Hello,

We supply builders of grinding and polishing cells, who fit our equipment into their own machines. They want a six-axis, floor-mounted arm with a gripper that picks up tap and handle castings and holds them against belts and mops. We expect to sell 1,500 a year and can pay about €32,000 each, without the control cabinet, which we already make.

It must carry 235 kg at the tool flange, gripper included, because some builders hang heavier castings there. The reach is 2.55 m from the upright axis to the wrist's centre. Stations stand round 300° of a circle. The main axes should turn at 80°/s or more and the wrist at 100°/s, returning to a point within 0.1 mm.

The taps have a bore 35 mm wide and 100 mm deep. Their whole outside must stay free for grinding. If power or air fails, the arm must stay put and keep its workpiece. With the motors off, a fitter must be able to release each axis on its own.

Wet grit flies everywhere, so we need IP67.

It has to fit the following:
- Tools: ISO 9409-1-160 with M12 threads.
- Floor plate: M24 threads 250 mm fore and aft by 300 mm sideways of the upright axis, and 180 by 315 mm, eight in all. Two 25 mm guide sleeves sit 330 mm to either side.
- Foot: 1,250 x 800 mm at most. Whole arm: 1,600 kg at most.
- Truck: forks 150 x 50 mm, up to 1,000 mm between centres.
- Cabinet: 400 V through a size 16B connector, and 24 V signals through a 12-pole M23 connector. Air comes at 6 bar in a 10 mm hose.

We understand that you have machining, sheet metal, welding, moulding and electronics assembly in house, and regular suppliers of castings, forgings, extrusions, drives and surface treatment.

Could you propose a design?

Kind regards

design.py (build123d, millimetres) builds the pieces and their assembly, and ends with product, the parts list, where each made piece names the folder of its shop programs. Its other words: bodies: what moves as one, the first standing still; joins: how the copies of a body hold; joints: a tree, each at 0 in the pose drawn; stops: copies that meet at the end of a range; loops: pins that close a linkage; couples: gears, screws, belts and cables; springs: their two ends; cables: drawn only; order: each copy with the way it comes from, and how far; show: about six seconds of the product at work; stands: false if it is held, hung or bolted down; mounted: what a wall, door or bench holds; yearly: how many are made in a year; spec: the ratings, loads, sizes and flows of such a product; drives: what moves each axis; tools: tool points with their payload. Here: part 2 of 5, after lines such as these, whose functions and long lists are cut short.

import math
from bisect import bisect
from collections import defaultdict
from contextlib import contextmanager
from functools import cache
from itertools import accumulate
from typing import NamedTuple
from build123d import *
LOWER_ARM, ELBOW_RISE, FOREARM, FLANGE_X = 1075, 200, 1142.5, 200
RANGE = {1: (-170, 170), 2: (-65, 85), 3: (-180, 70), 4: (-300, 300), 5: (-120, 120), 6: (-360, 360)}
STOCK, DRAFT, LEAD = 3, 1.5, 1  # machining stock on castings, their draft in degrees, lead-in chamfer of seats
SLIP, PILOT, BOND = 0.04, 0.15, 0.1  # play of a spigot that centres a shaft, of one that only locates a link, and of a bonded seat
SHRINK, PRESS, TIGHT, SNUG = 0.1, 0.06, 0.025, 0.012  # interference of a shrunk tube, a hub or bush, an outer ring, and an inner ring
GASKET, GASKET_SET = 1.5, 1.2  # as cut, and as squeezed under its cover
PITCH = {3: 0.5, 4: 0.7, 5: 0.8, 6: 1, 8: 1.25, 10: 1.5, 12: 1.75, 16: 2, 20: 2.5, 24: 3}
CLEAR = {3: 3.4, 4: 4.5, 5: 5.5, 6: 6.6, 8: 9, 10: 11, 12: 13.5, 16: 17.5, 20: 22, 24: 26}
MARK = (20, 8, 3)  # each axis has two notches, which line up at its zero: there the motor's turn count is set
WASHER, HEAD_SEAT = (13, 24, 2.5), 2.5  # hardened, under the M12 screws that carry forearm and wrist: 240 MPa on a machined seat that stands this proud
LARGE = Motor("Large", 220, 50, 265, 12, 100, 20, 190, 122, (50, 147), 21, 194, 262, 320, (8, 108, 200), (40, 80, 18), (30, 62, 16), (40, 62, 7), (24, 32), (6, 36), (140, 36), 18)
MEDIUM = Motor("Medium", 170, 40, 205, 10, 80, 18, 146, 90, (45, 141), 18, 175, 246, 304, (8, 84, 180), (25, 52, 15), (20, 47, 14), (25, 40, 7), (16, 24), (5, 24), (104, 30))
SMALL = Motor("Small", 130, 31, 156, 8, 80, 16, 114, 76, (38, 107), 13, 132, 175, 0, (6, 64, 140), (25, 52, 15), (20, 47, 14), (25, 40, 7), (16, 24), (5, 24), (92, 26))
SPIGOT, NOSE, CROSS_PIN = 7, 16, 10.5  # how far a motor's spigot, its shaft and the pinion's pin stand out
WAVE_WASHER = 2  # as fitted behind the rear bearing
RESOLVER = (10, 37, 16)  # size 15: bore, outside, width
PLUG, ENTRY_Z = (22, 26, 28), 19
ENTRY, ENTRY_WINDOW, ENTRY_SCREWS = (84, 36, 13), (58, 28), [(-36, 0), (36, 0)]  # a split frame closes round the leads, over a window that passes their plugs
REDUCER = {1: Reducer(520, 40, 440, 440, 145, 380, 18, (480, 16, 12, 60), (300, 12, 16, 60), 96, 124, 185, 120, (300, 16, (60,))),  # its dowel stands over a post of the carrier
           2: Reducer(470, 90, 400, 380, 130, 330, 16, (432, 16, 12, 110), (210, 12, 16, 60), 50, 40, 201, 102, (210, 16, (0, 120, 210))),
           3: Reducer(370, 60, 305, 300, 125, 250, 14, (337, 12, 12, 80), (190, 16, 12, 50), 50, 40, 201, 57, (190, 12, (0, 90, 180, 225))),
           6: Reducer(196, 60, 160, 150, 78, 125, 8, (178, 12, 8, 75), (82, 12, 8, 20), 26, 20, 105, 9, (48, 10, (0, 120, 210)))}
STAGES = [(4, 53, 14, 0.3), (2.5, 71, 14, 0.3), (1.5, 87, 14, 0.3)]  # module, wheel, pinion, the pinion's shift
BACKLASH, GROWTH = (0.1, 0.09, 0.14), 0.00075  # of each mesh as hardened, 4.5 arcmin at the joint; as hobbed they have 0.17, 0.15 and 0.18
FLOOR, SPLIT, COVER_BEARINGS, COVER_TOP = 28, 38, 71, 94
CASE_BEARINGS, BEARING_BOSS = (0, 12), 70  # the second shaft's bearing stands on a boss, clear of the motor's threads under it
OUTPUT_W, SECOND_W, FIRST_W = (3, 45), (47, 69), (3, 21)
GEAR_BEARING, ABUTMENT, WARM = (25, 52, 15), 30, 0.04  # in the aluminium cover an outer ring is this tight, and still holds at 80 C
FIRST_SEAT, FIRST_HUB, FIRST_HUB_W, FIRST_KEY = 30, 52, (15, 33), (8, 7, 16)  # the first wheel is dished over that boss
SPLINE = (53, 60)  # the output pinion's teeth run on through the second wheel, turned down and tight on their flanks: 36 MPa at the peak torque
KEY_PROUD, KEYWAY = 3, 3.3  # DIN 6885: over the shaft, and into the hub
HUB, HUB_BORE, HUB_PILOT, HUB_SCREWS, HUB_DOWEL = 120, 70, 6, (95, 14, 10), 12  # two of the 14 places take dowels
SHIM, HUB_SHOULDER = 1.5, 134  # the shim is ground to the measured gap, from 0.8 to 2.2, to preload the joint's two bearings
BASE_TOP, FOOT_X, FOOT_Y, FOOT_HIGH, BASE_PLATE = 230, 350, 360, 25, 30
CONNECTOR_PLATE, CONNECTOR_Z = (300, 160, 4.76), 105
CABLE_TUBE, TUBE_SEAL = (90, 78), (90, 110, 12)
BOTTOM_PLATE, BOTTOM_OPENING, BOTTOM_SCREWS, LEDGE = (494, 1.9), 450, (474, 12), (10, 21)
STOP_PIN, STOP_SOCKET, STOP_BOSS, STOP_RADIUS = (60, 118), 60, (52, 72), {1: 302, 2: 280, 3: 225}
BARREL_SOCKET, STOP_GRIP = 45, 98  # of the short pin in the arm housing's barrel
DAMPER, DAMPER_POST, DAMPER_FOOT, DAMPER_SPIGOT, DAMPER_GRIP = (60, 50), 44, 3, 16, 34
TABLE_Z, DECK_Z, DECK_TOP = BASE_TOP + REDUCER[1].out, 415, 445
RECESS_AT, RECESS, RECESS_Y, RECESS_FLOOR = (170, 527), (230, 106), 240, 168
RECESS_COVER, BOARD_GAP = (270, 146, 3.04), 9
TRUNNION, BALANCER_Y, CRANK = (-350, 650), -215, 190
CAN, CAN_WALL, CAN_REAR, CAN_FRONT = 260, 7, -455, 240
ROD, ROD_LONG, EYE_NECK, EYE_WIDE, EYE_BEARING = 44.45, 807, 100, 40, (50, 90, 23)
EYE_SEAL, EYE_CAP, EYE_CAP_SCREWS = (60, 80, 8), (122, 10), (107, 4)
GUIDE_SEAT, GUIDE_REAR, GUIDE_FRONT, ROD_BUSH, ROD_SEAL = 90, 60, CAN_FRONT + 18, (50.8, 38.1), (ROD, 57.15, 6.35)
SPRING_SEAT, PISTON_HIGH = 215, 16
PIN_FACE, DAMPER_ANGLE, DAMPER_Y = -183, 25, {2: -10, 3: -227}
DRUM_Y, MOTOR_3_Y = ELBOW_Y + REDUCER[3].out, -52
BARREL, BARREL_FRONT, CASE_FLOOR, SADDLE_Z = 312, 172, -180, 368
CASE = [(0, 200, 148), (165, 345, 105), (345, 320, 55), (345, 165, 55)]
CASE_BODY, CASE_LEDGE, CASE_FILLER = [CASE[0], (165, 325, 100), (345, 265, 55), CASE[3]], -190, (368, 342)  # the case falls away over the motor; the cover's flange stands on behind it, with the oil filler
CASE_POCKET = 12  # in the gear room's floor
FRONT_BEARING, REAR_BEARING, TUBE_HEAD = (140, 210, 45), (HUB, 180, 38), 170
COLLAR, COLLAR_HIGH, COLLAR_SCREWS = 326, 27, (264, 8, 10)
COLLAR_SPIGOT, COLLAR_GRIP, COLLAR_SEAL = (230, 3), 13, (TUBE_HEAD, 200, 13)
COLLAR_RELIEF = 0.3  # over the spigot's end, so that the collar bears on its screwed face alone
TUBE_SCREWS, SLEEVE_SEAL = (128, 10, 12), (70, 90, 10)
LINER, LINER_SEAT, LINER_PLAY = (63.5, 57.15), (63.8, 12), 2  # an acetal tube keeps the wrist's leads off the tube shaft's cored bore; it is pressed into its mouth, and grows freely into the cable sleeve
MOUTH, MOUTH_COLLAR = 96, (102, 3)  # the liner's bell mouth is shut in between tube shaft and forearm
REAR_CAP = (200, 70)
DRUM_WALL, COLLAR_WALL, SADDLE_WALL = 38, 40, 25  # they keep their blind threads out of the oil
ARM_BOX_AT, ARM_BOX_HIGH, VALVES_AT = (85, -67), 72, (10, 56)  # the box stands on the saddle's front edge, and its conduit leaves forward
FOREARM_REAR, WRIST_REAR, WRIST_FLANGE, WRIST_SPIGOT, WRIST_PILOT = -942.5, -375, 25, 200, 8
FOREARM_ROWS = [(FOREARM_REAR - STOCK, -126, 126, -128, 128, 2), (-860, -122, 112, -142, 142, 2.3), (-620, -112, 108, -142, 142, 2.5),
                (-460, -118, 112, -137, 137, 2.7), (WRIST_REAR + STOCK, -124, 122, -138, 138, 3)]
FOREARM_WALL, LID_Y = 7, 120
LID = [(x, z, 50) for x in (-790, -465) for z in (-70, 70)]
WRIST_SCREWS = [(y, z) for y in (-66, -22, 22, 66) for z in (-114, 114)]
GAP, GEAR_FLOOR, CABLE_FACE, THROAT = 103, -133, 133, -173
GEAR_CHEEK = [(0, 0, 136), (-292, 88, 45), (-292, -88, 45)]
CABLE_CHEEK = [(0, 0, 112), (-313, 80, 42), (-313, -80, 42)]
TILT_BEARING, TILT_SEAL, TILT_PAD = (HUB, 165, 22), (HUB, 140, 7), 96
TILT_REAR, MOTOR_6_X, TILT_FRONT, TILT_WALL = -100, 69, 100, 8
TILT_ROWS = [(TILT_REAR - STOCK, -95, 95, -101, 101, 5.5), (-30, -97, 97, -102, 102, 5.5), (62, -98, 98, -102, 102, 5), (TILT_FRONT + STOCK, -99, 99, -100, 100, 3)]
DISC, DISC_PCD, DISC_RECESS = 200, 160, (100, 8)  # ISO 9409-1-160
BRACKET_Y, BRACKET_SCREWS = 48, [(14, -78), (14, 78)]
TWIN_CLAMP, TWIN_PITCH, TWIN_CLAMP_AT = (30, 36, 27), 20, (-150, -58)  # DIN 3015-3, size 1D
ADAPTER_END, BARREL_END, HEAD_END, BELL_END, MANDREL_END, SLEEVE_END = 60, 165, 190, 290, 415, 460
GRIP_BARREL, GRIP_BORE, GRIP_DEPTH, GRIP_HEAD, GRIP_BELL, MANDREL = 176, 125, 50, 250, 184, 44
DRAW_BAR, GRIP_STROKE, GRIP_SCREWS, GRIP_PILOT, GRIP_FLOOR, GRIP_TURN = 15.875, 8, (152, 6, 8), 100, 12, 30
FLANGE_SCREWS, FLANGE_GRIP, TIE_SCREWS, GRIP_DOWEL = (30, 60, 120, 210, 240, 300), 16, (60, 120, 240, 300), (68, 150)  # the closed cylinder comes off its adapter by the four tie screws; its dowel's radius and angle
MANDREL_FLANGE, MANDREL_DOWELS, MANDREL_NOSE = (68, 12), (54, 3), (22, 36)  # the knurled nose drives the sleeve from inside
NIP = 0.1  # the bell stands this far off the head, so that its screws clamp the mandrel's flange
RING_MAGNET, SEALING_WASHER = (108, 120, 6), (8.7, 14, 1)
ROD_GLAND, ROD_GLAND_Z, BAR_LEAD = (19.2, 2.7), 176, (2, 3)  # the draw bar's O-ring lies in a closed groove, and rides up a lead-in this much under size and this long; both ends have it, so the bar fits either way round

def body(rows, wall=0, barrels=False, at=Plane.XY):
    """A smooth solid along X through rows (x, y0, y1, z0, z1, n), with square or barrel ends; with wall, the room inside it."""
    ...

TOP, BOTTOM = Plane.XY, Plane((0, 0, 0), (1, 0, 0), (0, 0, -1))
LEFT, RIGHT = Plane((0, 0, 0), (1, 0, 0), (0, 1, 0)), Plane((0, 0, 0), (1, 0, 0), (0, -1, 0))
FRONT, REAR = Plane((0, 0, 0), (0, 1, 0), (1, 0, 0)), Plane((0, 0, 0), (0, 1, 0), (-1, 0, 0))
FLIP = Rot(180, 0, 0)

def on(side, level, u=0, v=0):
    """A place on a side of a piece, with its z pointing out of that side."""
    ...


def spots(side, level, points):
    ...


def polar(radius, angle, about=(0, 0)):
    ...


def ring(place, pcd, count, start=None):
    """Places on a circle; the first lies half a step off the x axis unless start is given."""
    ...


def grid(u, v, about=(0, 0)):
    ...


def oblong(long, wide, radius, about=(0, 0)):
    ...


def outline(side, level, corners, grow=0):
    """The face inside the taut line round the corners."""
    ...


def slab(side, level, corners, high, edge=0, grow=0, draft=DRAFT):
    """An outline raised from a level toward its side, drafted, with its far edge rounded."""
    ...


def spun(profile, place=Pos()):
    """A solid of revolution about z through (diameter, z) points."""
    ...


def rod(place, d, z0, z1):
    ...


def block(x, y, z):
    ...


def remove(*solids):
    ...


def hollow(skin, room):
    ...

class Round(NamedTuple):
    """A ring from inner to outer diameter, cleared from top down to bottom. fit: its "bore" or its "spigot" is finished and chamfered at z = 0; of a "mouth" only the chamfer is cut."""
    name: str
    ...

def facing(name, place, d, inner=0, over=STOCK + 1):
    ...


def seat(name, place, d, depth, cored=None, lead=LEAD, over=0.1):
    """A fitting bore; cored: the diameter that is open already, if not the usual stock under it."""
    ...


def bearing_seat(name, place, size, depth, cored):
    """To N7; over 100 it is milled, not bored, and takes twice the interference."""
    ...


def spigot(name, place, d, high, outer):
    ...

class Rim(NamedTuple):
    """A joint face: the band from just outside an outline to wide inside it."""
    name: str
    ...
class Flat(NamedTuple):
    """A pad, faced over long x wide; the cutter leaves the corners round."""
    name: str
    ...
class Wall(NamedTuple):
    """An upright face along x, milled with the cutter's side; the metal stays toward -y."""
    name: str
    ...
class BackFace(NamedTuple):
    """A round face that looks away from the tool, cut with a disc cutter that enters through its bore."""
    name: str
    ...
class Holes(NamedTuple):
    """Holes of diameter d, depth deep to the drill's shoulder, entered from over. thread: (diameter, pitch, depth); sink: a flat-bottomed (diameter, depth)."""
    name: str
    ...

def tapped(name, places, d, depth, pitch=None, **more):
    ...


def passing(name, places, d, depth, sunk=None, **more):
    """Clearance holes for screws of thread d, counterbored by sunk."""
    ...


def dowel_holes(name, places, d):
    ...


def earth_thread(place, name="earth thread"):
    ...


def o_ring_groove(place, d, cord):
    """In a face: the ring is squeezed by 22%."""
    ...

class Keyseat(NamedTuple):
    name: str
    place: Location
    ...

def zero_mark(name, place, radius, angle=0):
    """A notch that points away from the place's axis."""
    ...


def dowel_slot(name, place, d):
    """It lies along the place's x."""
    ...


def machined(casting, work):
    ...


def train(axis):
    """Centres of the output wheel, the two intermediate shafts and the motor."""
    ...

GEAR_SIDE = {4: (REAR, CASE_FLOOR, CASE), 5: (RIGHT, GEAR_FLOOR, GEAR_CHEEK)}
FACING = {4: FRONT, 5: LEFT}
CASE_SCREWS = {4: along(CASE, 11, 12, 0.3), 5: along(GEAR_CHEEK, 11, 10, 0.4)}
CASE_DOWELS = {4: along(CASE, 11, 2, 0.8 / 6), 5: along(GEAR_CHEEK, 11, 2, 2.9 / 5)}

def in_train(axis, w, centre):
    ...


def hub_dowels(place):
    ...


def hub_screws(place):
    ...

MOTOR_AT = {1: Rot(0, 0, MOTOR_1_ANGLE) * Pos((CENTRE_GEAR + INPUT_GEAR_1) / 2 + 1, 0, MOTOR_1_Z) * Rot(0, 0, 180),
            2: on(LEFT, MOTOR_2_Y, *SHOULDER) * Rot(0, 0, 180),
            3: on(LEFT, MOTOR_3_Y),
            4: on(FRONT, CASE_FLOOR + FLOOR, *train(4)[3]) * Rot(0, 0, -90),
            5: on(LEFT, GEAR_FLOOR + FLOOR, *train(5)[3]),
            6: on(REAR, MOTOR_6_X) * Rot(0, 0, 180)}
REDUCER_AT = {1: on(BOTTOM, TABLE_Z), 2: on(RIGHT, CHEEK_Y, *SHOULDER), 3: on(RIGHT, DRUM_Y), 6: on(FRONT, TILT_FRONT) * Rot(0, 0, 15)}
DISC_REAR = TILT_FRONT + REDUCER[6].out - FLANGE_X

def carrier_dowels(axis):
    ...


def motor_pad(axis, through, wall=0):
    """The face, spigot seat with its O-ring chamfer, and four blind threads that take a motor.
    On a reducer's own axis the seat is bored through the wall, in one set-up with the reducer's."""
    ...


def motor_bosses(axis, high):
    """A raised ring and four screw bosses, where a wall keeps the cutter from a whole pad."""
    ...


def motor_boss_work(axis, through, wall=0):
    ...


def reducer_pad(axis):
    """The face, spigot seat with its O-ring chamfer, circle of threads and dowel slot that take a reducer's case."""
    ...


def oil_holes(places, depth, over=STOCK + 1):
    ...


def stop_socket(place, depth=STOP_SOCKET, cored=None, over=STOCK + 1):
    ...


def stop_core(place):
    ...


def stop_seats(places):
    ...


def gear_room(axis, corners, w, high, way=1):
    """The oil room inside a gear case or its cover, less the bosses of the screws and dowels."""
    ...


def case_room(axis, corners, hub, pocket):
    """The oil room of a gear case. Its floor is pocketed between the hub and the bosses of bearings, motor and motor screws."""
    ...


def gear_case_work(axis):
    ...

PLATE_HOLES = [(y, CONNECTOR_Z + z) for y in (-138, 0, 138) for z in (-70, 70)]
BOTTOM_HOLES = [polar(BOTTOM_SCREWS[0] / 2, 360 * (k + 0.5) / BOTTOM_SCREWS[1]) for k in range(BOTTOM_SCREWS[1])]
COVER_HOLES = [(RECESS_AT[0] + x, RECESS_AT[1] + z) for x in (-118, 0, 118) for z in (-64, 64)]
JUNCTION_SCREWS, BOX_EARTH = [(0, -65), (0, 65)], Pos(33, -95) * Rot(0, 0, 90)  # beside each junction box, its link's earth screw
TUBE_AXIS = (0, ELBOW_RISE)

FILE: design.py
CASE_FRONT, CASE_PARTING = CASE_FLOOR + FLOOR - 4, CASE_FLOOR + CASE_POCKET + 1
COLLAR_AT = on(FRONT, BARREL_FRONT - COLLAR_SPIGOT[1], *TUBE_AXIS)
STOPS_3 = [polar(STOP_RADIUS[3], -90 + end + way * 14) for end, way in zip(RANGE[3], (-1, 1))]
OIL_3, OIL_4 = spots(LEFT, MOTOR_3_Y, [(0, -132), (132, -30)]), on(FRONT, CASE_LEDGE + 4, *CASE_FILLER)
ARM_BOX_PLACE, VALVES_PLACE = on(TOP, SADDLE_Z, *ARM_BOX_AT), on(TOP, SADDLE_Z, *VALVES_AT) * Rot(0, 0, 90)
ARM_BOX_EARTH = Pos(-85, -38)  # behind the box
CHANNEL = LARGE.across / 2 + 4  # motor 3 lies in a channel under the barrel


@cache
def arm_housing_room():
    with BuildPart() as room:
        add(rod(on(FRONT, 0, *TUBE_AXIS), BARREL - 34, CASE_FRONT + 20, BARREL_FRONT - FRONT_BEARING[2] - 15))
        add(slab(FRONT, CASE_FRONT + 20, oblong(218, 90, 14, (-12, SADDLE_Z - SADDLE_WALL - 45)), 222, draft=0))
        add([spun([(BARREL - 34, x0), (boss, x0), (boss + 4, x1), (BARREL - 34, x1)], on(FRONT, 0, *TUBE_AXIS))  # hollows round the two bearing bosses
             for boss, x0, x1 in ((REAR_BEARING[1] + 26, CASE_FRONT + 21, CASE_FRONT + 1), (FRONT_BEARING[1] + 26, 110, BARREL_FRONT - COLLAR_WALL))])
        remove(block((-200, 200), (-200, 200), (0, CHANNEL + 12)), rod(on(RIGHT, DRUM_Y + DRUM_WALL), 410, 0, 100), rod(on(RIGHT, DRUM_Y + 46, *STOPS_3[0]), STOP_PIN[0] + 32, 0, 112),
               rod(on(RIGHT, MOTOR_3_Y - 18), 310, 0, 100))
        add(spun([(0, -215), (170, -215), (REAR_BEARING[1] - 6, CASE_FLOOR + 1), (REAR_BEARING[1] - 6, CASE_FLOOR + REAR_BEARING[2] - STOCK), (166, CASE_FLOOR + REAR_BEARING[2] - STOCK), (166, -130), (136, -124), (136, 118),
                  (190, 124), (190, BARREL_FRONT - FRONT_BEARING[2] + STOCK), (FRONT_BEARING[1] - 6, BARREL_FRONT - FRONT_BEARING[2] + STOCK), (FRONT_BEARING[1] - 6, 175), (200, 225), (0, 225)], on(FRONT, 0, *TUBE_AXIS)))
    return room.part


@cache
def arm_housing_skin():
    with BuildPart() as part:
        add(slab(FRONT, CASE_PARTING, [(*TUBE_AXIS, BARREL / 2 + 1)], BARREL_FRONT + STOCK - CASE_PARTING, draft=1))
        add(slab(FRONT, CASE_PARTING, oblong(264, 130, 14, (-18, SADDLE_Z - 56)), 268, 8, draft=1))
        remove(rod(on(RIGHT, DRUM_Y - STOCK), REDUCER[3].outside + 10, 0, 100))
        add([slab(REAR, CASE_PARTING, CASE_BODY, CASE_PARTING - CASE_FLOOR + SPLIT + STOCK), slab(FRONT, CASE_PARTING, CASE_BODY, CASE_FRONT - CASE_PARTING, 10)])
        add([slab(REAR, CASE_LEDGE - 6, CASE, CASE_LEDGE - 6 - CASE_FLOOR + SPLIT + STOCK, grow=-1.2), slab(FRONT, CASE_LEDGE - 6, CASE, 6, 5, grow=-1.2)])
        add(OIL_4 * slab(TOP, -6, [(0, 0, 15)], 6 + STOCK))
        add(MOTOR_AT[4] * slab(TOP, -12, oblong(MEDIUM.across, MEDIUM.across, 16), 12 + STOCK))
        add(spun([(0, -STOCK), (380, -STOCK), (376, 32), (322, MOTOR_3_Y + STOCK - DRUM_Y), (0, MOTOR_3_Y + STOCK - DRUM_Y)], on(LEFT, DRUM_Y)))
        remove(slab(LEFT, MOTOR_3_Y - 2, oblong(2 * CHANNEL, 2 * CHANNEL, 12), 300, draft=0), slab(LEFT, MOTOR_3_Y + STOCK + 1, oblong(304, 56, 14, (2, 56)), 300, draft=0))
        add(motor_bosses(3, 3))
        add(slab(LEFT, DRUM_Y - STOCK + 1, [(*STOPS_3[1], STOP_BOSS[0]), (120, -20, 75)], 50, 8))
        add(slab(LEFT, DRUM_Y + 30, [(*STOPS_3[1], STOP_BOSS[0] - 10)], STOP_BOSS[1] + STOCK - 30, 6))
        remove(stop_core(on(RIGHT, DRUM_Y, *STOPS_3[1])), case_room(4, CASE_BODY, BARREL - 20, CASE_POCKET), gear_room(4, CASE, SPLIT + 6, 22, -1), rod(MOTOR_AT[4], 60, -40, 10),
               spun([(0, -10), (REDUCER[3].spigot - 6, -10), (REDUCER[3].spigot - 7, 20), (240, 22), (94, 28), (94, 80), (0, 80)], on(LEFT, DRUM_Y)))
    return part.part


@cache
def arm_housing_casting():
    return hollow(arm_housing_skin(), arm_housing_room())


ARM_HOUSING_WORK = [
    *gear_case_work(4), bearing_seat("rear bearing seat", on(REAR, CASE_FLOOR, *TUBE_AXIS), REAR_BEARING, REAR_BEARING[2], 160),
    facing("spigot end", on(FRONT, BARREL_FRONT, *TUBE_AXIS), COLLAR + 4, 198, 10), spigot("collar face", on(FRONT, BARREL_FRONT, *TUBE_AXIS), COLLAR_SPIGOT[0] - PILOT, COLLAR_SPIGOT[1], COLLAR + 4)._replace(top=0.2),
    bearing_seat("front bearing seat", on(FRONT, BARREL_FRONT, *TUBE_AXIS), FRONT_BEARING, FRONT_BEARING[2], 184), tapped("collar threads", ring(COLLAR_AT, *COLLAR_SCREWS[:2]), COLLAR_SCREWS[2], 23),
    *motor_pad(4, 60), oil_holes([OIL_4], 20), *reducer_pad(3), *stop_socket(on(RIGHT, DRUM_Y - BARREL_SOCKET, *STOPS_3[0]), BARREL_SOCKET, 0, 9),
    tapped("short stop pin thread", [on(RIGHT, DRUM_Y, *STOPS_3[0])], 16, 24), *stop_seats([on(RIGHT, DRUM_Y, *STOPS_3[1])]),
    *motor_boss_work(3, 94, 25), oil_holes(OIL_3, 42),
    Flat("saddle", on(TOP, SADDLE_Z, 5, -18), 220, 280, 10),
    tapped("junction box and valve threads", [place * Pos(*p) for place in (ARM_BOX_PLACE, VALVES_PLACE) for p in JUNCTION_SCREWS], 8, 12), earth_thread(ARM_BOX_PLACE * ARM_BOX_EARTH)]


def make_arm_housing():
    return machined(arm_housing_casting(), ARM_HOUSING_WORK)


COLLAR_WORK = [facing("joint face", on(BOTTOM, 0), COLLAR + 6, FRONT_BEARING[1] - 20), seat("spigot seat", on(BOTTOM, 0), COLLAR_SPIGOT[0], COLLAR_SPIGOT[1] + COLLAR_RELIEF, TUBE_HEAD - 2, LEAD / 2),
               seat("seal seat", on(BOTTOM, COLLAR_SPIGOT[1] + COLLAR_RELIEF), COLLAR_SEAL[1], COLLAR_SEAL[2] + 2 - COLLAR_RELIEF, TUBE_HEAD - 2),
               passing("screws", ring(on(TOP, COLLAR_HIGH), *COLLAR_SCREWS[:2]), COLLAR_SCREWS[2], COLLAR_HIGH, COLLAR_HIGH - COLLAR_GRIP), zero_mark("zero mark", on(TOP, COLLAR_HIGH), 132, 90)]


@cache
def collar_casting():
    with BuildPart() as part:
        add(slab(TOP, -STOCK, [(0, 0, COLLAR / 2)], COLLAR_HIGH + STOCK, 8))
        remove(spun([(0, -5), (194, -5), (193, 15), (TUBE_HEAD + 7, 15), (TUBE_HEAD + 6, 33), (0, 33)]))
    return part.part


def make_collar():
    return machined(collar_casting(), COLLAR_WORK)


# ---------------------------------------------------------------- Gear covers of axes 4 and 5
OIL_GEARS = {4: [(165, 395), (300, 160)], 5: [(-210, 84), (-110, -92)]}
CAP_SCREWS, COVER_GRIP, END_FLOAT = (REAR_CAP[0] - 22, 4), 25, 0.4


def lobes(corners, screws, radius):
    """For each screw, an outline round it that opens toward a cover's edge."""
    edge = outline(TOP, 0, corners).outer_wire()
    outer = [2.5 * edge.closest_points(Vector(p))[0] - 1.5 * Vector(p) for p in screws]
    return [[(*p, radius), (round(q.X, 1), round(q.Y, 1), radius + 3)] for p, q in zip(screws, outer)]


def scallops(side, level, corners, screws, radius, high):
    """Recesses for screw heads, or the bosses under them."""
    return [slab(side, level, lobe, high, draft=-3) for lobe in lobes(corners, screws, radius)]


@cache
def gear_cover_skin(axis):
    side, floor, corners = GEAR_SIDE[axis]
    with BuildPart() as part:
        add(slab(side, floor - SPLIT + STOCK, corners, COVER_TOP - SPLIT + STOCK, 30))
        remove(*scallops(side, floor - SPLIT - COVER_GRIP - 1.5, corners, CASE_SCREWS[axis], 8.5, COVER_TOP - SPLIT - COVER_GRIP + 5))
        if axis == 4:
            add(slab(side, floor - COVER_TOP + 10, [(*TUBE_AXIS, REAR_CAP[0] / 2 + 2)], 14 + STOCK))
    return part.part


@cache
def gear_cover_room(axis):
    with BuildPart() as part:
        add(gear_room(axis, GEAR_SIDE[axis][2], SPLIT - STOCK, COVER_TOP - SPLIT - 9))
        remove(*[spun([(0, COVER_BEARINGS - STOCK), (BEARING_BOSS + 4, COVER_BEARINGS - STOCK), (BEARING_BOSS + 8, COVER_TOP), (0, COVER_TOP)], in_train(axis, 0, centre)) for centre in train(axis)[1:3]])
        if axis == 4:
            remove(*[spun([(0, -8), (16, -8), (18, 4), (0, 4)], p) for p in ring(in_train(4, COVER_TOP - 12, TUBE_AXIS), *CAP_SCREWS)])
            add(spun([(0, 60), (80, 60), (77, 115), (0, 115)], in_train(4, 0, TUBE_AXIS)))
    return part.part


@cache
def gear_cover_casting(axis):
    return hollow(gear_cover_skin(axis), gear_cover_room(axis))


def gear_cover_work(axis):
    side, floor, corners = GEAR_SIDE[axis]
    inside = FACING[axis]
    hole, slot = spots(inside, floor - SPLIT, sorted(CASE_DOWELS[axis], key=lambda p: math.dist(p, train(axis)[2])))
    x, y, _ = (slot.inverse() * hole).position
    work = [Rim("joint face", inside, floor - SPLIT, corners, 28), Holes("dowel", [hole], 8, 14, reamed=True),
            dowel_slot("dowel slot", slot * Rot(0, 0, math.degrees(math.atan2(y, x))), 8)]
    for centre in train(axis)[1:3]:
        boss = on(inside, floor - COVER_BEARINGS, *centre)
        work += [facing("bearing boss", boss, BEARING_BOSS + 8), seat("gear bearing seat", boss, GEAR_BEARING[1] - WARM, GEAR_BEARING[2] + END_FLOAT, 0),
                 Round("relief under the inner ring", boss * Pos(0, 0, -GEAR_BEARING[2]), 42, 0, 0, -2)]
    work += [passing("screws", spots(side, floor - SPLIT - COVER_GRIP, CASE_SCREWS[axis]), 8, COVER_GRIP, 0, over=2), oil_holes(spots(side, floor - COVER_TOP + 2, OIL_GEARS[axis]), 20, 2)]
    if axis == 4:
        cap = in_train(4, COVER_TOP + 4, TUBE_AXIS)
        work += [facing("cap face", cap, REAR_CAP[0] + 8, 74), seat("sleeve seal seat", cap, *SLEEVE_SEAL[1:], 74), tapped("cap threads", ring(cap, *CAP_SCREWS), 6, 12)]
    return work


def make_axis_4_cover():
    return machined(gear_cover_casting(4), gear_cover_work(4))


def make_axis_5_cover():
    return machined(gear_cover_casting(5), gear_cover_work(5))


# ---------------------------------------------------------------- Plain covers: a dish on z = 0 with a boss for each screw
class Dish(NamedTuple):
    corners: list
    high: float
    edge: float
    screws: list
    thread: int
    grip: float  # of its screws
    entry_x: float = 0  # the flat that takes a cable entry
    entry_z: float = ENTRY_Z
    wall: float = 5


@cache
def dish_skin(name):
    d = DISHES[name]
    with BuildPart() as part:
        add(slab(TOP, -STOCK, d.corners, d.high + STOCK, d.edge))
        if d.entry_x:
            add(slab(TOP, -STOCK, oblong(40, ENTRY[0] + 8, 5, (d.entry_x - 17, 0)), d.entry_z + ENTRY[1] / 2 + 6, 4))
        if d.edge > 10:
            remove(*scallops(TOP, d.grip + 1.5, d.corners, d.screws, 7, d.high))
    return part.part


@cache
def dish_room(name):
    d = DISHES[name]
    with BuildPart() as part:
        add(slab(TOP, -STOCK, d.corners, d.high + STOCK - d.wall, d.edge - d.wall, grow=-d.wall - 2))
        remove(*scallops(TOP, -STOCK - 1, d.corners, d.screws, 11 if d.edge > 10 else 8, d.high + 10))
        if d.entry_x:
            remove(slab(BOTTOM, d.high, oblong(60, ENTRY[0] + 18, 5, (d.entry_x + 16, 0)), d.high + 5))
    return part.part.solids().sort_by(SortBy.VOLUME)[-1]


@cache
def dish_casting(name):
    return hollow(dish_skin(name), dish_room(name))


def dish_work(name):
    d = DISHES[name]
    reach = max(abs(c[k]) + c[2] for c in d.corners for k in (0, 1))
    face = Rim("joint face", BOTTOM, 0, d.corners, 30) if reach > 120 else Flat("joint face", on(BOTTOM, 0), 2 * reach + 24, 2 * reach + 16)
    work = [face, passing("screws", spots(TOP, d.grip, d.screws), d.thread, d.grip, 0, over=2 if d.edge > 10 else d.high - d.grip)]
    if d.entry_x:
        entry = on(FRONT, d.entry_x, 0, d.entry_z)
        work += [Flat("cable entry pad", entry, ENTRY[0] + 20, ENTRY[1] + 18), Flat("cable window", entry * Pos(0, 0, -15), *ENTRY_WINDOW, 16),
                 tapped("cable entry threads", [entry * Pos(*p) for p in ENTRY_SCREWS], 5, 9)]
    return work


def octagon(m, inset=0, radius=6):
    flat, side = m.across / 2 - inset - radius, m.across / 2 - m.corner - (inset + radius) * math.tan(math.pi / 8)
    return [(u, v, radius) for u, v in grid(flat, side) + grid(side, flat)]


def plug_at(m, way):
    return polar(m.brake[0] / 2 - 1, way * m.plug_angle)


def motor_cover(m, corners, screws):
    high = m.cover_end - m.shield_end
    return Dish(corners, high, 9, [polar(screws, a) for a in (45, 135, 225, 315)], 5, high - 8, m.across / 2 - 1)


DISHES = {"Large motor cover": motor_cover(LARGE, [(0, 0, 109)], 94),
          "Medium motor cover": motor_cover(MEDIUM, octagon(MEDIUM, 0.5, 14), 78),
          "Rear cap": Dish([(0, 0, REAR_CAP[0] / 2)], REAR_CAP[1], 18, [polar(CAP_SCREWS[0] / 2, a) for a in (45, 135, 225, 315)], 6, 45, REAR_CAP[0] / 2, 36),
          "Forearm cover": Dish(LID, 22, 19, [(x, z) for x in (-790, -628, -465) for z in (-108, 108)], 6, 10),
          "Cable cover": Dish(CABLE_CHEEK, 48, 39, [(100, 0), (0, 100), (0, -100), (-160, 105), (-160, -105), (-313, 110), (-313, -110)], 6, 15),
          "Tilt cover": Dish(oblong(186, 200, 44), 42, 34, grid(34, 90), 6, 15)}


def make_dish(name):
    return machined(dish_casting(name), dish_work(name))


BOARD_COVER, BOARD_COVER_HOLES = oblong(*RECESS_COVER[:2], 12), [(x - RECESS_AT[0], z - RECESS_AT[1]) for x, z in COVER_HOLES]
PANEL_EDGE, PANEL_HOLES = oblong(*CONNECTOR_PLATE[:2], 14), [(y, z - CONNECTOR_Z) for y, z in PLATE_HOLES]
GASKETS = {**{f"{name} gasket": (d.corners, d.wall + 2, d.screws, d.thread) for name, d in DISHES.items()},
           "Connector plate gasket": (PANEL_EDGE, 10, PANEL_HOLES, 6), "Bottom plate gasket": ([(0, 0, BOTTOM_PLATE[0] / 2)], 20, BOTTOM_HOLES, 6),
           "Board cover gasket": (BOARD_COVER, 8, BOARD_COVER_HOLES, 6)}  # outline, width, screws, thread


def make_gasket(name):
    corners, wide, screws, thread = GASKETS[name]
    with BuildPart() as part:
        with BuildSketch():
            add(outline(TOP, 0, corners))
            add(outline(TOP, 0, corners, -wide), mode=Mode.SUBTRACT)
            add([outline(TOP, 0, lobe) for lobe in lobes(corners, screws, thread + 2.5)])
            add(outline(TOP, 0, corners), mode=Mode.INTERSECT)
            with Locations(screws):
                Circle(CLEAR[thread] / 2, mode=Mode.SUBTRACT)
        extrude(amount=GASKET)
    return part.part


# ---------------------------------------------------------------- Forearm; in one with its tube shaft it would be too long for the lathe, so they are two castings
FOREARM_PLATE, WRIST_PLATE = 30, 35
FOREARM_SEAT, WRIST_SEAT = FOREARM_REAR + FOREARM_PLATE + HEAD_SEAT, WRIST_REAR + WRIST_FLANGE + HEAD_SEAT
FOREARM_SCREWS, SEAT_RING = ring(on(FRONT, FOREARM_SEAT), *TUBE_SCREWS[:2]), TUBE_SCREWS[0] + WASHER[1] + 1
TUBE_FACE, TUBE_O_RING = on(REAR, FOREARM_REAR + 5), (150, 3)
TUBE_DOWEL, WRIST_DOWEL = (TUBE_SCREWS[0] / 2, 0), (0, WRIST_SCREWS[1][1])
REGULATOR_AT = on(LEFT, 116, -394, -4)


@cache
def forearm_skin():
    with BuildPart() as part:
        add(body(FOREARM_ROWS))
        add(slab(LEFT, 10, LID, LID_Y + STOCK - 10, grow=3))
    return part.part


@cache
def forearm_room():
    with BuildPart() as part:
        add(body(FOREARM_ROWS, FOREARM_WALL))
        add(block((FOREARM_REAR + FOREARM_PLATE, WRIST_REAR - WRIST_PLATE), (-200, 200), (-200, 200)), mode=Mode.INTERSECT)
        add(slab(LEFT, 0, LID, LID_Y + 30, grow=-22, draft=0))
        remove(rod(on(FRONT, FOREARM_SEAT), SEAT_RING, -10, STOCK))
        add([rod(on(FRONT, FOREARM_REAR), MOUTH - 2 * STOCK, -40, 50), rod(on(FRONT, WRIST_REAR), WRIST_SPIGOT - 20, -50, 40)])
    return part.part


@cache
def forearm_casting():
    return hollow(forearm_skin(), forearm_room())


FOREARM_WORK = [
    facing("rear face", on(REAR, FOREARM_REAR), 264, MOUTH - 12), seat("tube shaft seat", on(REAR, FOREARM_REAR), TUBE_HEAD + PILOT, 5, MOUTH - 12), o_ring_groove(TUBE_FACE, *TUBE_O_RING),
    seat("recess for the mouth's collar", TUBE_FACE, *MOUTH_COLLAR, MOUTH - 34), seat("liner mouth seat", TUBE_FACE * Pos(0, 0, -MOUTH_COLLAR[1]), MOUTH, FOREARM_PLATE - 1),
    BackFace("screw head seat", on(REAR, FOREARM_SEAT), SEAT_RING + 1, MOUTH - 2 * STOCK), passing("tube shaft screws", ring(TUBE_FACE, *TUBE_SCREWS[:2]), TUBE_SCREWS[2], FOREARM_PLATE + HEAD_SEAT - 5),
    dowel_holes("dowels", [TUBE_FACE * Pos(*TUBE_DOWEL), on(FRONT, WRIST_REAR, *WRIST_DOWEL)], 12), zero_mark("zero mark", on(REAR, FOREARM_REAR), 128, -90),
    facing("wrist face", on(FRONT, WRIST_REAR), 306, 174), seat("wrist seat", on(FRONT, WRIST_REAR), WRIST_SPIGOT, WRIST_PILOT + 1, 174, lead=2.7),
    tapped("wrist threads", spots(FRONT, WRIST_REAR, WRIST_SCREWS), 12, 23),
    Rim("cover face", LEFT, LID_Y, LID, 28), tapped("cover threads", spots(LEFT, LID_Y, DISHES["Forearm cover"].screws), 6, 14),
    tapped("regulator thread", [REGULATOR_AT], 8, 13, sink=(20, 0), over=6)]


def make_forearm():
    return machined(forearm_casting(), FOREARM_WORK)


# ---------------------------------------------------------------- Wrist fork and tilt housing
MOTOR_5, TILT_BOSS, CHEEK_POCKET = train(5)[3], TILT_BEARING[1] + 24, 17
WRIST_END = on(REAR, WRIST_REAR - WRIST_PILOT)


def cable_cheek_pocket():
    """Between the bosses of the bearing and the lead clamp."""
    with BuildPart() as part:
        add(slab(RIGHT, CABLE_FACE + 10, [(x, way * z, 14) for x, z in ((-30, 78), (THROAT - 25, 66), (THROAT + 12, 79)) for way in (-1, 1)], 10 + CHEEK_POCKET, 4, draft=0))
        remove(rod(on(LEFT, GAP), TILT_BOSS, 0, 60), rod(on(LEFT, GAP, *TWIN_CLAMP_AT), TWIN_CLAMP[1], 0, 60))
    return part.part

@cache
def wrist_casting():
    with BuildPart() as part:
        add(slab(REAR, WRIST_REAR + WRIST_FLANGE, oblong(246, 276, 86), WRIST_FLANGE + STOCK))
        add(slab(REAR, WRIST_REAR, [(0, 0, WRIST_SPIGOT / 2 + STOCK)], WRIST_PILOT + STOCK))
        add([rod(place, WASHER[1] + 4, -10, STOCK) for place in spots(FRONT, WRIST_SEAT, WRIST_SCREWS)])
        add(slab(LEFT, -GAP - 12, oblong(THROAT - WRIST_REAR - 12, 184, 30, ((THROAT + WRIST_REAR + 12) / 2, 0)), 2 * GAP + 24, draft=0))
        add(slab(RIGHT, GEAR_FLOOR + 8, GEAR_CHEEK, SPLIT + 8 + STOCK))
        add(slab(LEFT, GEAR_FLOOR + 8, GEAR_CHEEK, -GAP - GEAR_FLOOR - 8, 18))
        add(slab(RIGHT, CABLE_FACE + STOCK, CABLE_CHEEK, CABLE_FACE + STOCK - GAP, 18))
        remove(case_room(5, GEAR_CHEEK, TILT_BOSS, CHEEK_POCKET), cable_cheek_pocket(), rod(MOTOR_AT[5], 60, -40, 10),
               slab(LEFT, GEAR_FLOOR + FLOOR + STOCK, oblong(166, 168, 23, MOTOR_5), 260, draft=0),
               slab(FRONT, WRIST_REAR - 20, oblong(176, 140, 64), 75, draft=0))
        for side, face in ((RIGHT, GEAR_FLOOR), (LEFT, CABLE_FACE)):
            remove(spun([(0, -40), (HUB + 8, -40), (HUB + 8, -TILT_BEARING[2] + STOCK), (TILT_BEARING[1] - 6, -TILT_BEARING[2] + STOCK), (TILT_BEARING[1] - 6, 10), (0, 10)], on(side, face)))
    return part.part


def tilt_bearing_seats(side, face):
    return [bearing_seat("tilt bearing seat", on(side, face), TILT_BEARING, TILT_BEARING[2], HUB), seat("tilt seal seat", on(side, face) * Pos(0, 0, -TILT_BEARING[2]), TILT_SEAL[1], 10, HUB)]


WRIST_WORK = [
    facing("spigot end", WRIST_END, WRIST_SPIGOT + 10, 130), spigot("forearm face", WRIST_END, WRIST_SPIGOT - PILOT, WRIST_PILOT, 310), tapped("lead bracket threads", [WRIST_END * Pos(*p) for p in BRACKET_SCREWS], 5, 14),
    *[Wall("screw head seats", on(side, way * (WRIST_DOWEL[1] - 16), WRIST_SEAT) * Rot(0, 0, -90), 2 * (WRIST_SCREWS[-1][0] + 16), 32) for side, way in ((TOP, 1), (BOTTOM, -1))],
    passing("forearm screws", spots(REAR, WRIST_REAR, WRIST_SCREWS), 12, WRIST_FLANGE + HEAD_SEAT + STOCK), dowel_holes("forearm dowel", [on(REAR, WRIST_REAR, *WRIST_DOWEL)], 12),
    zero_mark("zero mark", on(TOP, CABLE_CHEEK[0][2]), GAP + 16, 90),
    *gear_case_work(5), *tilt_bearing_seats(RIGHT, GEAR_FLOOR),
    Flat("cable cover face", on(LEFT, CABLE_FACE, -121, 0), 486, 256), *tilt_bearing_seats(LEFT, CABLE_FACE),
    tapped("cable cover and clamp threads", spots(LEFT, CABLE_FACE, [*DISHES["Cable cover"].screws, TWIN_CLAMP_AT]), 6, 14), *motor_pad(5, 60)]


def make_wrist():
    return machined(wrist_casting(), WRIST_WORK)


SUPPORT_SCREWS = (HUB_SCREWS[0], 6, 8)
PLATE_AT = on(TOP, 110, 0, 0)
SCALES = [PLATE_AT, on(TOP, 99, TILT_FRONT - 15) * Rot(0, 0, -90)]  # of axes 5 and 6
OIL_6 = spots(BOTTOM, -98, [(85, -23), (85, 23)])  # between the reducer's screws: turned up they fill and vent, turned down they drain


@cache
def tilt_housing_room():
    with BuildPart() as part:
        add(body(TILT_ROWS, TILT_WALL))
        add(block((TILT_REAR + 22, MOTOR_6_X - STOCK - 6), (-110, 110), (-110, 110)), mode=Mode.INTERSECT)
        remove(*[rod(on(side, way * 81), HUB - 2, 0, 30) for side, way in ((LEFT, 1), (RIGHT, -1))])
    return part.part


@cache
def tilt_housing_casting():
    with BuildPart() as part:
        add(body(TILT_ROWS))
        add([slab(side, way * 80, [(0, 0, 72)], TILT_PAD + 4 + STOCK - 80) for side, way in ((LEFT, 1), (RIGHT, -1))])
        add(slab(TOP, 80, [(u, v, 14) for u, v in grid(58, 22) + grid(28, 52)], 30 + STOCK, 2, draft=10))
        remove(tilt_housing_room(), slab(REAR, MOTOR_6_X - STOCK, oblong(162, 162, 22), 200, draft=0), rod(on(LEFT, 0), HUB_BORE, 70, 120),
               spun([(0, MOTOR_6_X - 10), (74, MOTOR_6_X - 10), (74, 86), (REDUCER[6].spigot - 22, 86), (REDUCER[6].spigot - 6, 89), (REDUCER[6].spigot - 6, 120), (0, 120)], on(FRONT, 0)))
    return part.part


TILT_HOUSING_WORK = [
    facing("front", REDUCER_AT[6], 230, 138), *reducer_pad(6)[1:],
    Flat("cover face", on(REAR, TILT_REAR), 208, 222), tapped("cover threads", spots(REAR, TILT_REAR, DISHES["Tilt cover"].screws), 6, 14), *motor_pad(6, 74, 86 - MOTOR_6_X),
    facing("gear side pad", on(RIGHT, -TILT_PAD - 4), 150, 100), seat("gear trunnion seat", on(RIGHT, -TILT_PAD - 4), HUB + PILOT, 4, 0, over=STOCK + 1),
    tapped("gear trunnion threads", hub_screws(on(RIGHT, -TILT_PAD)), HUB_SCREWS[2], 19), Holes("gear trunnion dowels", hub_dowels(on(RIGHT, -TILT_PAD)), HUB_DOWEL, 17, reamed=True),
    facing("cable side pad", on(LEFT, TILT_PAD + 4), 150, 100), seat("support trunnion seat", on(LEFT, TILT_PAD + 4), HUB + PILOT, 4, 64, over=STOCK + 1),
    tapped("support trunnion threads", ring(on(LEFT, TILT_PAD), *SUPPORT_SCREWS[:2]), SUPPORT_SCREWS[2], 19),
    Flat("scale pad", PLATE_AT, 144, 132), Flat("front scale pad", SCALES[1] * Pos(0, 5), 78, 42),
    tapped("scale threads", [place * Pos(x, 0) for place in SCALES for x in (-22, 22)], 4, 10), zero_mark("zero mark", PLATE_AT, 62, 90),
    Holes("oil plugs, M10x1", OIL_6, 9, 40, (10, 1, 10), (16, 0), over=STOCK + 1)]


def make_tilt_housing():
    return machined(tilt_housing_casting(), TILT_HOUSING_WORK)


# ---------------------------------------------------------------- Turned pieces, along z
class Turned(NamedTuple):
    """Steps (diameter, up to z) from start, outside and inside; a third number tapers the step to that diameter. Inside, 0 is solid."""
    start: float
    outside: list
    inside: list = ()
    work: list = ()  # holes and slots
    grooves: list = ()  # (diameter, from, to)
    chamfer: float = 0.8
    glands: list = ()  # grooves in the bore

    def wall(self, inside=False, stock=None):
        """Points (diameter, z) along one wall, with each proud corner chamfered; stock(d) is added to a diameter."""
        steps, sign = (self.inside or [(0, self.outside[-1][1])], -1) if inside else (self.outside, 1)
        points, z = [], self.start
        for k, (d, end, *taper) in enumerate(steps):
            last = taper[0] if taper else d
            before = (steps[k - 1][2:] or steps[k - 1])[0] if k else -sign * 1e6
            after = steps[k + 1][0] if k + 1 < len(steps) else -sign * 1e6
            more = sign * stock(d) if stock and d else 0
            c0, c1 = (min(self.chamfer, sign * (a - b) / 4, (end - z) / 3) if d and not taper else 0 for a, b in ((d, before), (last, after)))
            points += [(d - sign * 2 * c0, z), (d + more, z + c0 + abs(more) / 2)] if c0 > 0 else [(d + more, z)]
            points += [(last + more, end - c1 - abs(more) / 2), (last - sign * 2 * c1, end)] if c1 > 0 else [(last + more, end)]
            z = end
        return [p for p, q in zip(points, [None, *points]) if p != q]


def turned(t):
    with BuildPart() as part:
        add(spun(t.wall() + t.wall(inside=True)[::-1]))
        for d, z0, z1 in t.grooves:
            remove(spun([(d, z0), (d + 40, z0), (d + 40, z1), (d, z1)]))
        for gland in t.glands:
            remove(rod(Pos(), *gland))
        for feature in t.work:
            remove(*feature.solids())
    return part.part


def tip(stage, pinion):
    """Outside diameter of a stage's pinion or wheel."""
    module, wheel, teeth, shift = STAGES[stage]
    return round(module * (teeth + 2 + 2 * shift if pinion else wheel + 2 - 2 * shift), 2)


def bearing_span(m):
    """Where a motor's front and rear bearings begin, and the floor that its brake is screwed to."""
    rear = m.shield_end - 7 - WAVE_WASHER - m.rear_bearing[2]
    return 5, rear, rear - 1


def cross_hole(m, d, z):
    """For the coiled pin through a motor's nose and the shank in it. The shank slides in, is turned until the holes meet, and is pinned before its retaining compound sets."""
    return Holes("cross pin", [on(FRONT, d / 2, 0, z)], m.cross_pin[0], d + 2, over=1)


def flange_screws(level):
    return spots(TOP, level, [polar(DISC_PCD / 2, angle) for angle in FLANGE_SCREWS])


def tie_screws(side, level):
    return spots(side, level, [polar(GRIP_SCREWS[0] / 2, angle) for angle in TIE_SCREWS])


def motor_shaft(m):
    (d, _, wide), tail = m.front_bearing, m.rear_bearing[0]
    front, rear, _ = bearing_span(m)
    return Turned(-NOSE, [(d + SNUG, front + wide), (d + 7, m.stack[0]), (d + 4 + PRESS, m.stack[1] + 2), (tail + 4 + PRESS, rear), (tail + SNUG, m.shield_end - 4),
                          (RESOLVER[0] + TIGHT, m.shield_end - 3 + RESOLVER[2])],
                  work=[Holes("pinion seat", [on(BOTTOM, -NOSE)], m.nose_bore[0], m.nose_bore[1] + 3, reamed=True), cross_hole(m, d, -CROSS_PIN)], chamfer=0.5)


TUBE_END, TUBE_NOSE = CASE_FLOOR - HUB_PILOT, FOREARM + FOREARM_REAR + 5
LINER_W = 22  # where the liner ends, in the cable sleeve
PISTON_LONG, ROD_SOCKET, FRONT_BUSH = 50, 18, GUIDE_FRONT - ROD_SEAL[2] - ROD_BUSH[1]
GUIDE_SCREWS, CAN_SCREWS = (116, 6, 10), (CAN + 24, 8, 10)
GRIP_PISTON, PISTON_SEAL, MAGNET_Z = (BARREL_END - GRIP_DEPTH + GRIP_STROKE, BARREL_END - 3), 138, 146
PORTS = [on(FRONT, GRIP_BARREL / 2 - 1, 0, z) for z in (119, 153)]
SWITCH_PORT = Rot(0, 0, -45) * PORTS[1] * Pos(0, 0, 1)
PILOT_PORT = Rot(0, 0, 25) * PORTS[0] * Pos(0, 0, 1)  # from the releasing side to the holding valve
SIDE_UNITS = [polar(108, a) for a in (98, -82)]
JOURNAL_TOP = COVER_BEARINGS + GEAR_BEARING[2]
EYE_CAP_TOP = EYE_WIDE / 2 + EYE_CAP[1]
STOP_STEPS = [(STOP_PIN[0] - SLIP, STOP_PIN[1] - DAMPER[1]), (DAMPER_POST, STOP_PIN[1])]
TRUNNION_LONG, WHEEL_SCREW_SEAT = -GEAR_FLOOR - TILT_PAD + HUB_PILOT, OUTPUT_W[1] - 11

TURNED = {
    "Cable tube": Turned(BASE_TOP - 25, [(CABLE_TUBE[0] + SHRINK, DECK_TOP + 5)], [(CABLE_TUBE[1], DECK_TOP + 5)], chamfer=1.5),
    "Stop pin": Turned(-STOP_SOCKET, STOP_STEPS, work=[tapped("thread", [on(BOTTOM, -STOP_SOCKET)], 12, 26)]),
    "Short stop pin": Turned(0, STOP_STEPS, [(CLEAR[16], STOP_GRIP), (26, STOP_PIN[1])]),
    "Damper post": Turned(-DAMPER_SPIGOT, [(DAMPER_POST - PILOT, 0), (DAMPER[0] - 2, DAMPER_FOOT), (DAMPER_POST, DAMPER[1])], [(CLEAR[16], DAMPER_GRIP), (26, DAMPER[1])], chamfer=0.5),
    "Tube shaft": Turned(TUBE_END, [(HUB + 2 * SNUG, CASE_FLOOR + REAR_BEARING[2] + 2), (128, BARREL_FRONT - FRONT_BEARING[2] - 3), (FRONT_BEARING[0] + 2 * SNUG, BARREL_FRONT), (TUBE_HEAD, TUBE_NOSE)],
                         work=[tapped("wheel threads", hub_screws(on(BOTTOM, TUBE_END)), HUB_SCREWS[2], 24), dowel_holes("wheel dowels", hub_dowels(on(BOTTOM, TUBE_END)), HUB_DOWEL),
                               tapped("forearm threads", ring(on(TOP, TUBE_NOSE), *TUBE_SCREWS[:2]), TUBE_SCREWS[2], 23), dowel_holes("forearm dowel", [on(TOP, TUBE_NOSE, *TUBE_DOWEL)], 12)]),
    "Cable sleeve": Turned(LINER_W - LINER_SEAT[1], [(HUB_BORE + PRESS, OUTPUT_W[1]), (76, OUTPUT_W[1] + 6), (SLEEVE_SEAL[0], COVER_TOP + 6)], [(LINER_SEAT[0], LINER_W), (60, COVER_TOP + 6)], chamfer=1.5),
    "Liner mouth": Turned(0, [(MOUTH_COLLAR[0] - 0.4, MOUTH_COLLAR[1]), (MOUTH - 0.3, 30)], [(LINER[0] - SHRINK, LINER_SEAT[1]), (57, 18), (57, 30, 72)], chamfer=1),
    "Gear trunnion": Turned(0, [(HUB + 2 * SNUG, TRUNNION_LONG)], [(HUB_BORE, TRUNNION_LONG)],
                            [passing("screws", hub_screws(on(TOP, TRUNNION_LONG)), HUB_SCREWS[2], TRUNNION_LONG),
                             Holes("dowels", hub_dowels(on(TOP, TRUNNION_LONG)), HUB_DOWEL, TRUNNION_LONG + 2, reamed=True)]),
    "Support trunnion": Turned(TILT_PAD, [(HUB + 2 * SNUG, CABLE_FACE), (HUB_SHOULDER, CABLE_FACE + 6)], [(HUB_BORE, CABLE_FACE + 6)],
                               [passing("screws", ring(on(TOP, CABLE_FACE + 6), *SUPPORT_SCREWS[:2]), SUPPORT_SCREWS[2], CABLE_FACE + 6 - TILT_PAD, 9)]),
    "Output wheel": Turned(SHIM, [(HUB_SHOULDER, OUTPUT_W[0]), (tip(0, False), OUTPUT_W[1])], [(HUB + 2 * SNUG + SLIP / 4, HUB_PILOT), (HUB_BORE, OUTPUT_W[1])],
                           [passing("screws", hub_screws(on(TOP, OUTPUT_W[1])), HUB_SCREWS[2], OUTPUT_W[1], OUTPUT_W[1] - WHEEL_SCREW_SEAT),
                            Holes("lightening holes", ring(on(TOP, OUTPUT_W[1]), 158, 16), 22, OUTPUT_W[1] - 2),
                            Holes("dowels", hub_dowels(on(TOP, OUTPUT_W[1])), HUB_DOWEL, OUTPUT_W[1] - 2)], chamfer=0.5),
    "Second wheel": Turned(SECOND_W[0], [(tip(1, False), SECOND_W[1])], [(SPLINE[0], SECOND_W[1])],
                           [Holes("lightening holes", ring(on(TOP, SECOND_W[1]), 115, 10), 25, SECOND_W[1] - SECOND_W[0] + 1)], chamfer=0.5),
    "First wheel": Turned(FIRST_W[0], [(tip(2, False), FIRST_W[1]), (FIRST_HUB, FIRST_HUB_W[1])], [(BEARING_BOSS + 8, FIRST_HUB_W[0]), (FIRST_SEAT, FIRST_HUB_W[1])], chamfer=0.5),
    "Output pinion": Turned(CASE_BEARINGS[0] - GEAR_BEARING[2], [(GEAR_BEARING[0] + SNUG, CASE_BEARINGS[0]), (ABUTMENT, 2), (tip(0, True), SECOND_W[0]), (SPLINE[1], SECOND_W[1]),
                                                                 (ABUTMENT, COVER_BEARINGS), (GEAR_BEARING[0] + SNUG, JOURNAL_TOP)], chamfer=0.5),
    "Second pinion": Turned(CASE_BEARINGS[1] - GEAR_BEARING[2], [(GEAR_BEARING[0] + SNUG, CASE_BEARINGS[1]), (FIRST_SEAT + PRESS, FIRST_HUB_W[1]), (33, SECOND_W[0] - 1), (tip(1, True), SECOND_W[1] + 1),
                                                                 (ABUTMENT, COVER_BEARINGS), (GEAR_BEARING[0] + SNUG, JOURNAL_TOP)],
                            work=[Keyseat("keyseat", on(FRONT, FIRST_SEAT / 2, 0, sum(FIRST_HUB_W) / 2), FIRST_KEY[2], FIRST_KEY[0], FIRST_KEY[1] - KEY_PROUD)],
                            grooves=[(ABUTMENT, FIRST_HUB_W[1] + 2, SECOND_W[0] - 1)], chamfer=0.5),
    "Motor pinion": Turned(NOSE - FLOOR - SMALL.nose_bore[1], [(SMALL.nose_bore[0] - SLIP / 2, NOSE - FLOOR), (20, FIRST_W[0] - 1), (tip(2, True), FIRST_W[1] + 1)],
                           work=[cross_hole(SMALL, SMALL.nose_bore[0], CROSS_PIN - FLOOR)], grooves=[(18, NOSE - FLOOR + 3, FIRST_W[0] - 1)], chamfer=0.5),
    **{f"{m.size} motor shaft": motor_shaft(m) for m in (LARGE, MEDIUM, SMALL)},
    "Turning disc": Turned(DISC_REAR - 4, [(DISC, 0)], [(REDUCER[6].carrier + SLIP, DISC_REAR), (25, -DISC_RECESS[1]), (DISC_RECESS[0], 0)],
                           [passing("carrier screws", ring(on(TOP, -DISC_RECESS[1]), *REDUCER[6].out_screws[:2]), 8, 14, 8),
                            Holes("carrier dowels", [p * FLIP * Pos(0, 0, 14) for p in carrier_dowels(6)[0]], REDUCER[6].dowels[1], 16, reamed=True),
                            Keyseat("zero mark", on(LEFT, DISC / 2, 0, DISC_REAR), *MARK),
                            tapped("tool threads", ring(on(TOP, 0), DISC_PCD, 12, 0)[1:], 12, 30), Holes("tool dowel", ring(on(TOP, 0), DISC_PCD, 1, 0), 12, 14, reamed=True)]),
    "Balancer piston": Turned(0, [(CAN - 2 * CAN_WALL - 12, PISTON_HIGH), (122, PISTON_LONG)], [(32, 21), (CLEAR[20], PISTON_LONG - ROD_SOCKET), (ROD + 0.1, PISTON_LONG)], chamfer=1.5),
    "Rod guide": Turned(GUIDE_REAR, [(72, SPRING_SEAT), (GUIDE_SEAT - SLIP, CAN_FRONT), (140, GUIDE_FRONT)],
                        [(ROD_BUSH[0], GUIDE_REAR + ROD_BUSH[1]), (47, FRONT_BUSH), (ROD_BUSH[0], GUIDE_FRONT - ROD_SEAL[2]), (ROD_SEAL[1], GUIDE_FRONT)],
                        [passing("screws", ring(on(TOP, GUIDE_FRONT), *GUIDE_SCREWS[:2]), GUIDE_SCREWS[2], GUIDE_FRONT - CAN_FRONT)]),
    "Eye pin": Turned(-58, [(EYE_BEARING[0] - SLIP / 2, PIN_FACE - BALANCER_Y + EYE_BEARING[2] / 2), (61, PIN_FACE - BALANCER_Y + EYE_BEARING[2] / 2 + 10)],
                      [(CLEAR[16], 36.5), (26, PIN_FACE - BALANCER_Y + EYE_BEARING[2] / 2 + 10)]),
    "Eye spacer": Turned(0, [(EYE_SEAL[0], PIN_FACE - BALANCER_Y - EYE_BEARING[2] / 2)], [(EYE_BEARING[0] + SLIP, PIN_FACE - BALANCER_Y - EYE_BEARING[2] / 2)]),
    "Eye cap": Turned(EYE_BEARING[2] / 2, [(EYE_BEARING[1] - 2 * SLIP, EYE_WIDE / 2), (EYE_CAP[0], EYE_CAP_TOP)], [(EYE_SEAL[1], EYE_WIDE / 2 + 4), (0, EYE_CAP_TOP)],
                      [passing("screws", ring(on(TOP, EYE_CAP_TOP), *EYE_CAP_SCREWS), 6, EYE_CAP[1]), tapped("grease nipple", [on(TOP, EYE_CAP_TOP)], 8, 9, 1)], chamfer=0.5),
    "Gripper adapter": Turned(-6, [(DISC_RECESS[0] - SLIP, 0), (GRIP_BELL, ADAPTER_END), (GRIP_PILOT - SLIP, ADAPTER_END + 3)], [(84, ADAPTER_END + 3)],
                              [passing("flange screws", flange_screws(ADAPTER_END), 12, ADAPTER_END, ADAPTER_END - FLANGE_GRIP),
                               tapped("tie threads", [Rot(0, 0, GRIP_TURN) * p for p in tie_screws(TOP, ADAPTER_END)], 8, 22),
                               dowel_holes("flange dowel", [on(BOTTOM, 0, DISC_PCD / 2)], 12), dowel_holes("barrel dowel", [Rot(0, 0, GRIP_TURN) * on(TOP, ADAPTER_END, *polar(*GRIP_DOWEL))], 12)]),
    "Gripper barrel": Turned(ADAPTER_END, [(GRIP_BARREL, BARREL_END)], [(GRIP_PILOT, BARREL_END - GRIP_DEPTH - GRIP_FLOOR), (0, BARREL_END - GRIP_DEPTH), (GRIP_BORE, BARREL_END)],
                             [passing("tie screws", tie_screws(TOP, BARREL_END) + tie_screws(BOTTOM, ADAPTER_END), 8, (BARREL_END - ADAPTER_END) / 2),
                              dowel_holes("dowel", [on(BOTTOM, ADAPTER_END, *polar(*GRIP_DOWEL))], 12),
                              tapped("head threads", ring(on(TOP, BARREL_END), *GRIP_SCREWS[:2]), 8, 18), tapped("air ports", PORTS, 10, 9, 1, sink=(20, 0), over=1),
                              Holes("air passages", [p * Pos(0, 0, -12) for p in PORTS], 5, 15), Holes("pressure switch and pilot ports", [SWITCH_PORT, PILOT_PORT], 4.2, 27, (5, PITCH[5], 7))], chamfer=2.7),
    "Gripper piston": Turned(GRIP_PISTON[0], [(60, GRIP_PISTON[0] + 4), (GRIP_BORE - 0.1, MAGNET_Z), (RING_MAGNET[0] - BOND, MAGNET_Z + RING_MAGNET[2]), (60, GRIP_PISTON[1])],
                             [(15, GRIP_PISTON[0] + 9), (CLEAR[8], GRIP_PISTON[1] - 6), (16, GRIP_PISTON[1])], grooves=[(GRIP_BORE - 5, PISTON_SEAL - 2, PISTON_SEAL + 2)]),
    "Gripper head": Turned(BARREL_END - 3, [(GRIP_BORE - SLIP, BARREL_END), (GRIP_HEAD, HEAD_END)], [(16, HEAD_END)],
                           [passing("barrel and tie screws", ring(on(TOP, HEAD_END), *GRIP_SCREWS[:2]) + tie_screws(TOP, HEAD_END), 8, HEAD_END - BARREL_END),
                            dowel_holes("mandrel dowels", ring(on(TOP, HEAD_END), *MANDREL_DOWELS), 8),
                            passing("side unit screws", spots(TOP, HEAD_END, SIDE_UNITS), 8, HEAD_END - BARREL_END, 9)],
                           chamfer=0.5, glands=[(ROD_GLAND[0], ROD_GLAND_Z - ROD_GLAND[1] / 2, ROD_GLAND_Z + ROD_GLAND[1] / 2)]),
    "Gripper bell": Turned(HEAD_END + NIP, [(GRIP_BELL, BELL_END - 10), (GRIP_BELL, BELL_END, GRIP_BELL - 12)], [(MANDREL_FLANGE[0] + 0.2, HEAD_END + MANDREL_FLANGE[1]), (MANDREL + SLIP, BELL_END)],
                           [passing("screws", ring(on(TOP, BELL_END), *GRIP_SCREWS[:2]), 8, BELL_END - HEAD_END, BELL_END - HEAD_END - 25),
                            Holes("lightening holes", ring(on(BOTTOM, HEAD_END), 124, 6, 0), 48, BELL_END - HEAD_END - 12), Holes("ways to the tie screws", tie_screws(TOP, BELL_END), 15, 14)]),
    "Mandrel": Turned(HEAD_END, [(MANDREL_FLANGE[0], HEAD_END + MANDREL_FLANGE[1]), (MANDREL, MANDREL_END - 20), (MANDREL, MANDREL_END, 34), (MANDREL_NOSE[0], MANDREL_END + MANDREL_NOSE[1])],
                      [(16, MANDREL_END + MANDREL_NOSE[1])], [Holes("relief behind the draw bar's guide", [on(BOTTOM, HEAD_END)], 25, 155),
                                                              Holes("dowels", ring(on(BOTTOM, HEAD_END), *MANDREL_DOWELS), 8, MANDREL_FLANGE[1] + 2, reamed=True)]),
    "Mandrel tip": Turned(SLEEVE_END, [(34, SLEEVE_END + 18), (34, SLEEVE_END + 40, 22)], [(CLEAR[8], SLEEVE_END + 16), (15, SLEEVE_END + 40)]),
}
TUBE_BORE, TUBE_BELLY = 72, 104  # as cored: at the ends, and between the screws


def tube_core(beyond):
    z0, z1 = TUBE_END - beyond, TUBE_NOSE + beyond
    return spun([(0, z0), (TUBE_BORE, z0), (TUBE_BORE, TUBE_END + 36), (TUBE_BELLY, TUBE_END + 60), (TUBE_BELLY, TUBE_NOSE - 60), (TUBE_BORE, TUBE_NOSE - 30), (TUBE_BORE, z1), (0, z1)])


def make_turned(name):
    with BuildPart() as part:
        add(turned(TURNED[name]))
        if name == "Tube shaft":
            remove(tube_core(1))
    return part.part


# ---------------------------------------------------------------- Spur gears
GEARS = {"Output wheel": (0, False, OUTPUT_W), "Second wheel": (1, False, SECOND_W), "First wheel": (2, False, FIRST_W),
         "Output pinion": (0, True, (2, SECOND_W[1])), "Second pinion": (1, True, (SECOND_W[0] - 1, SECOND_W[1] + 1)), "Motor pinion": (2, True, (FIRST_W[0] - 1, FIRST_W[1] + 1))}


def teeth_of(name):
    """Module, number of teeth, shift."""
    stage, pinion, _ = GEARS[name]
    module, wheel, teeth, shift = STAGES[stage]
    return module, teeth if pinion else wheel, shift if pinion else -shift, BACKLASH[stage] / 2
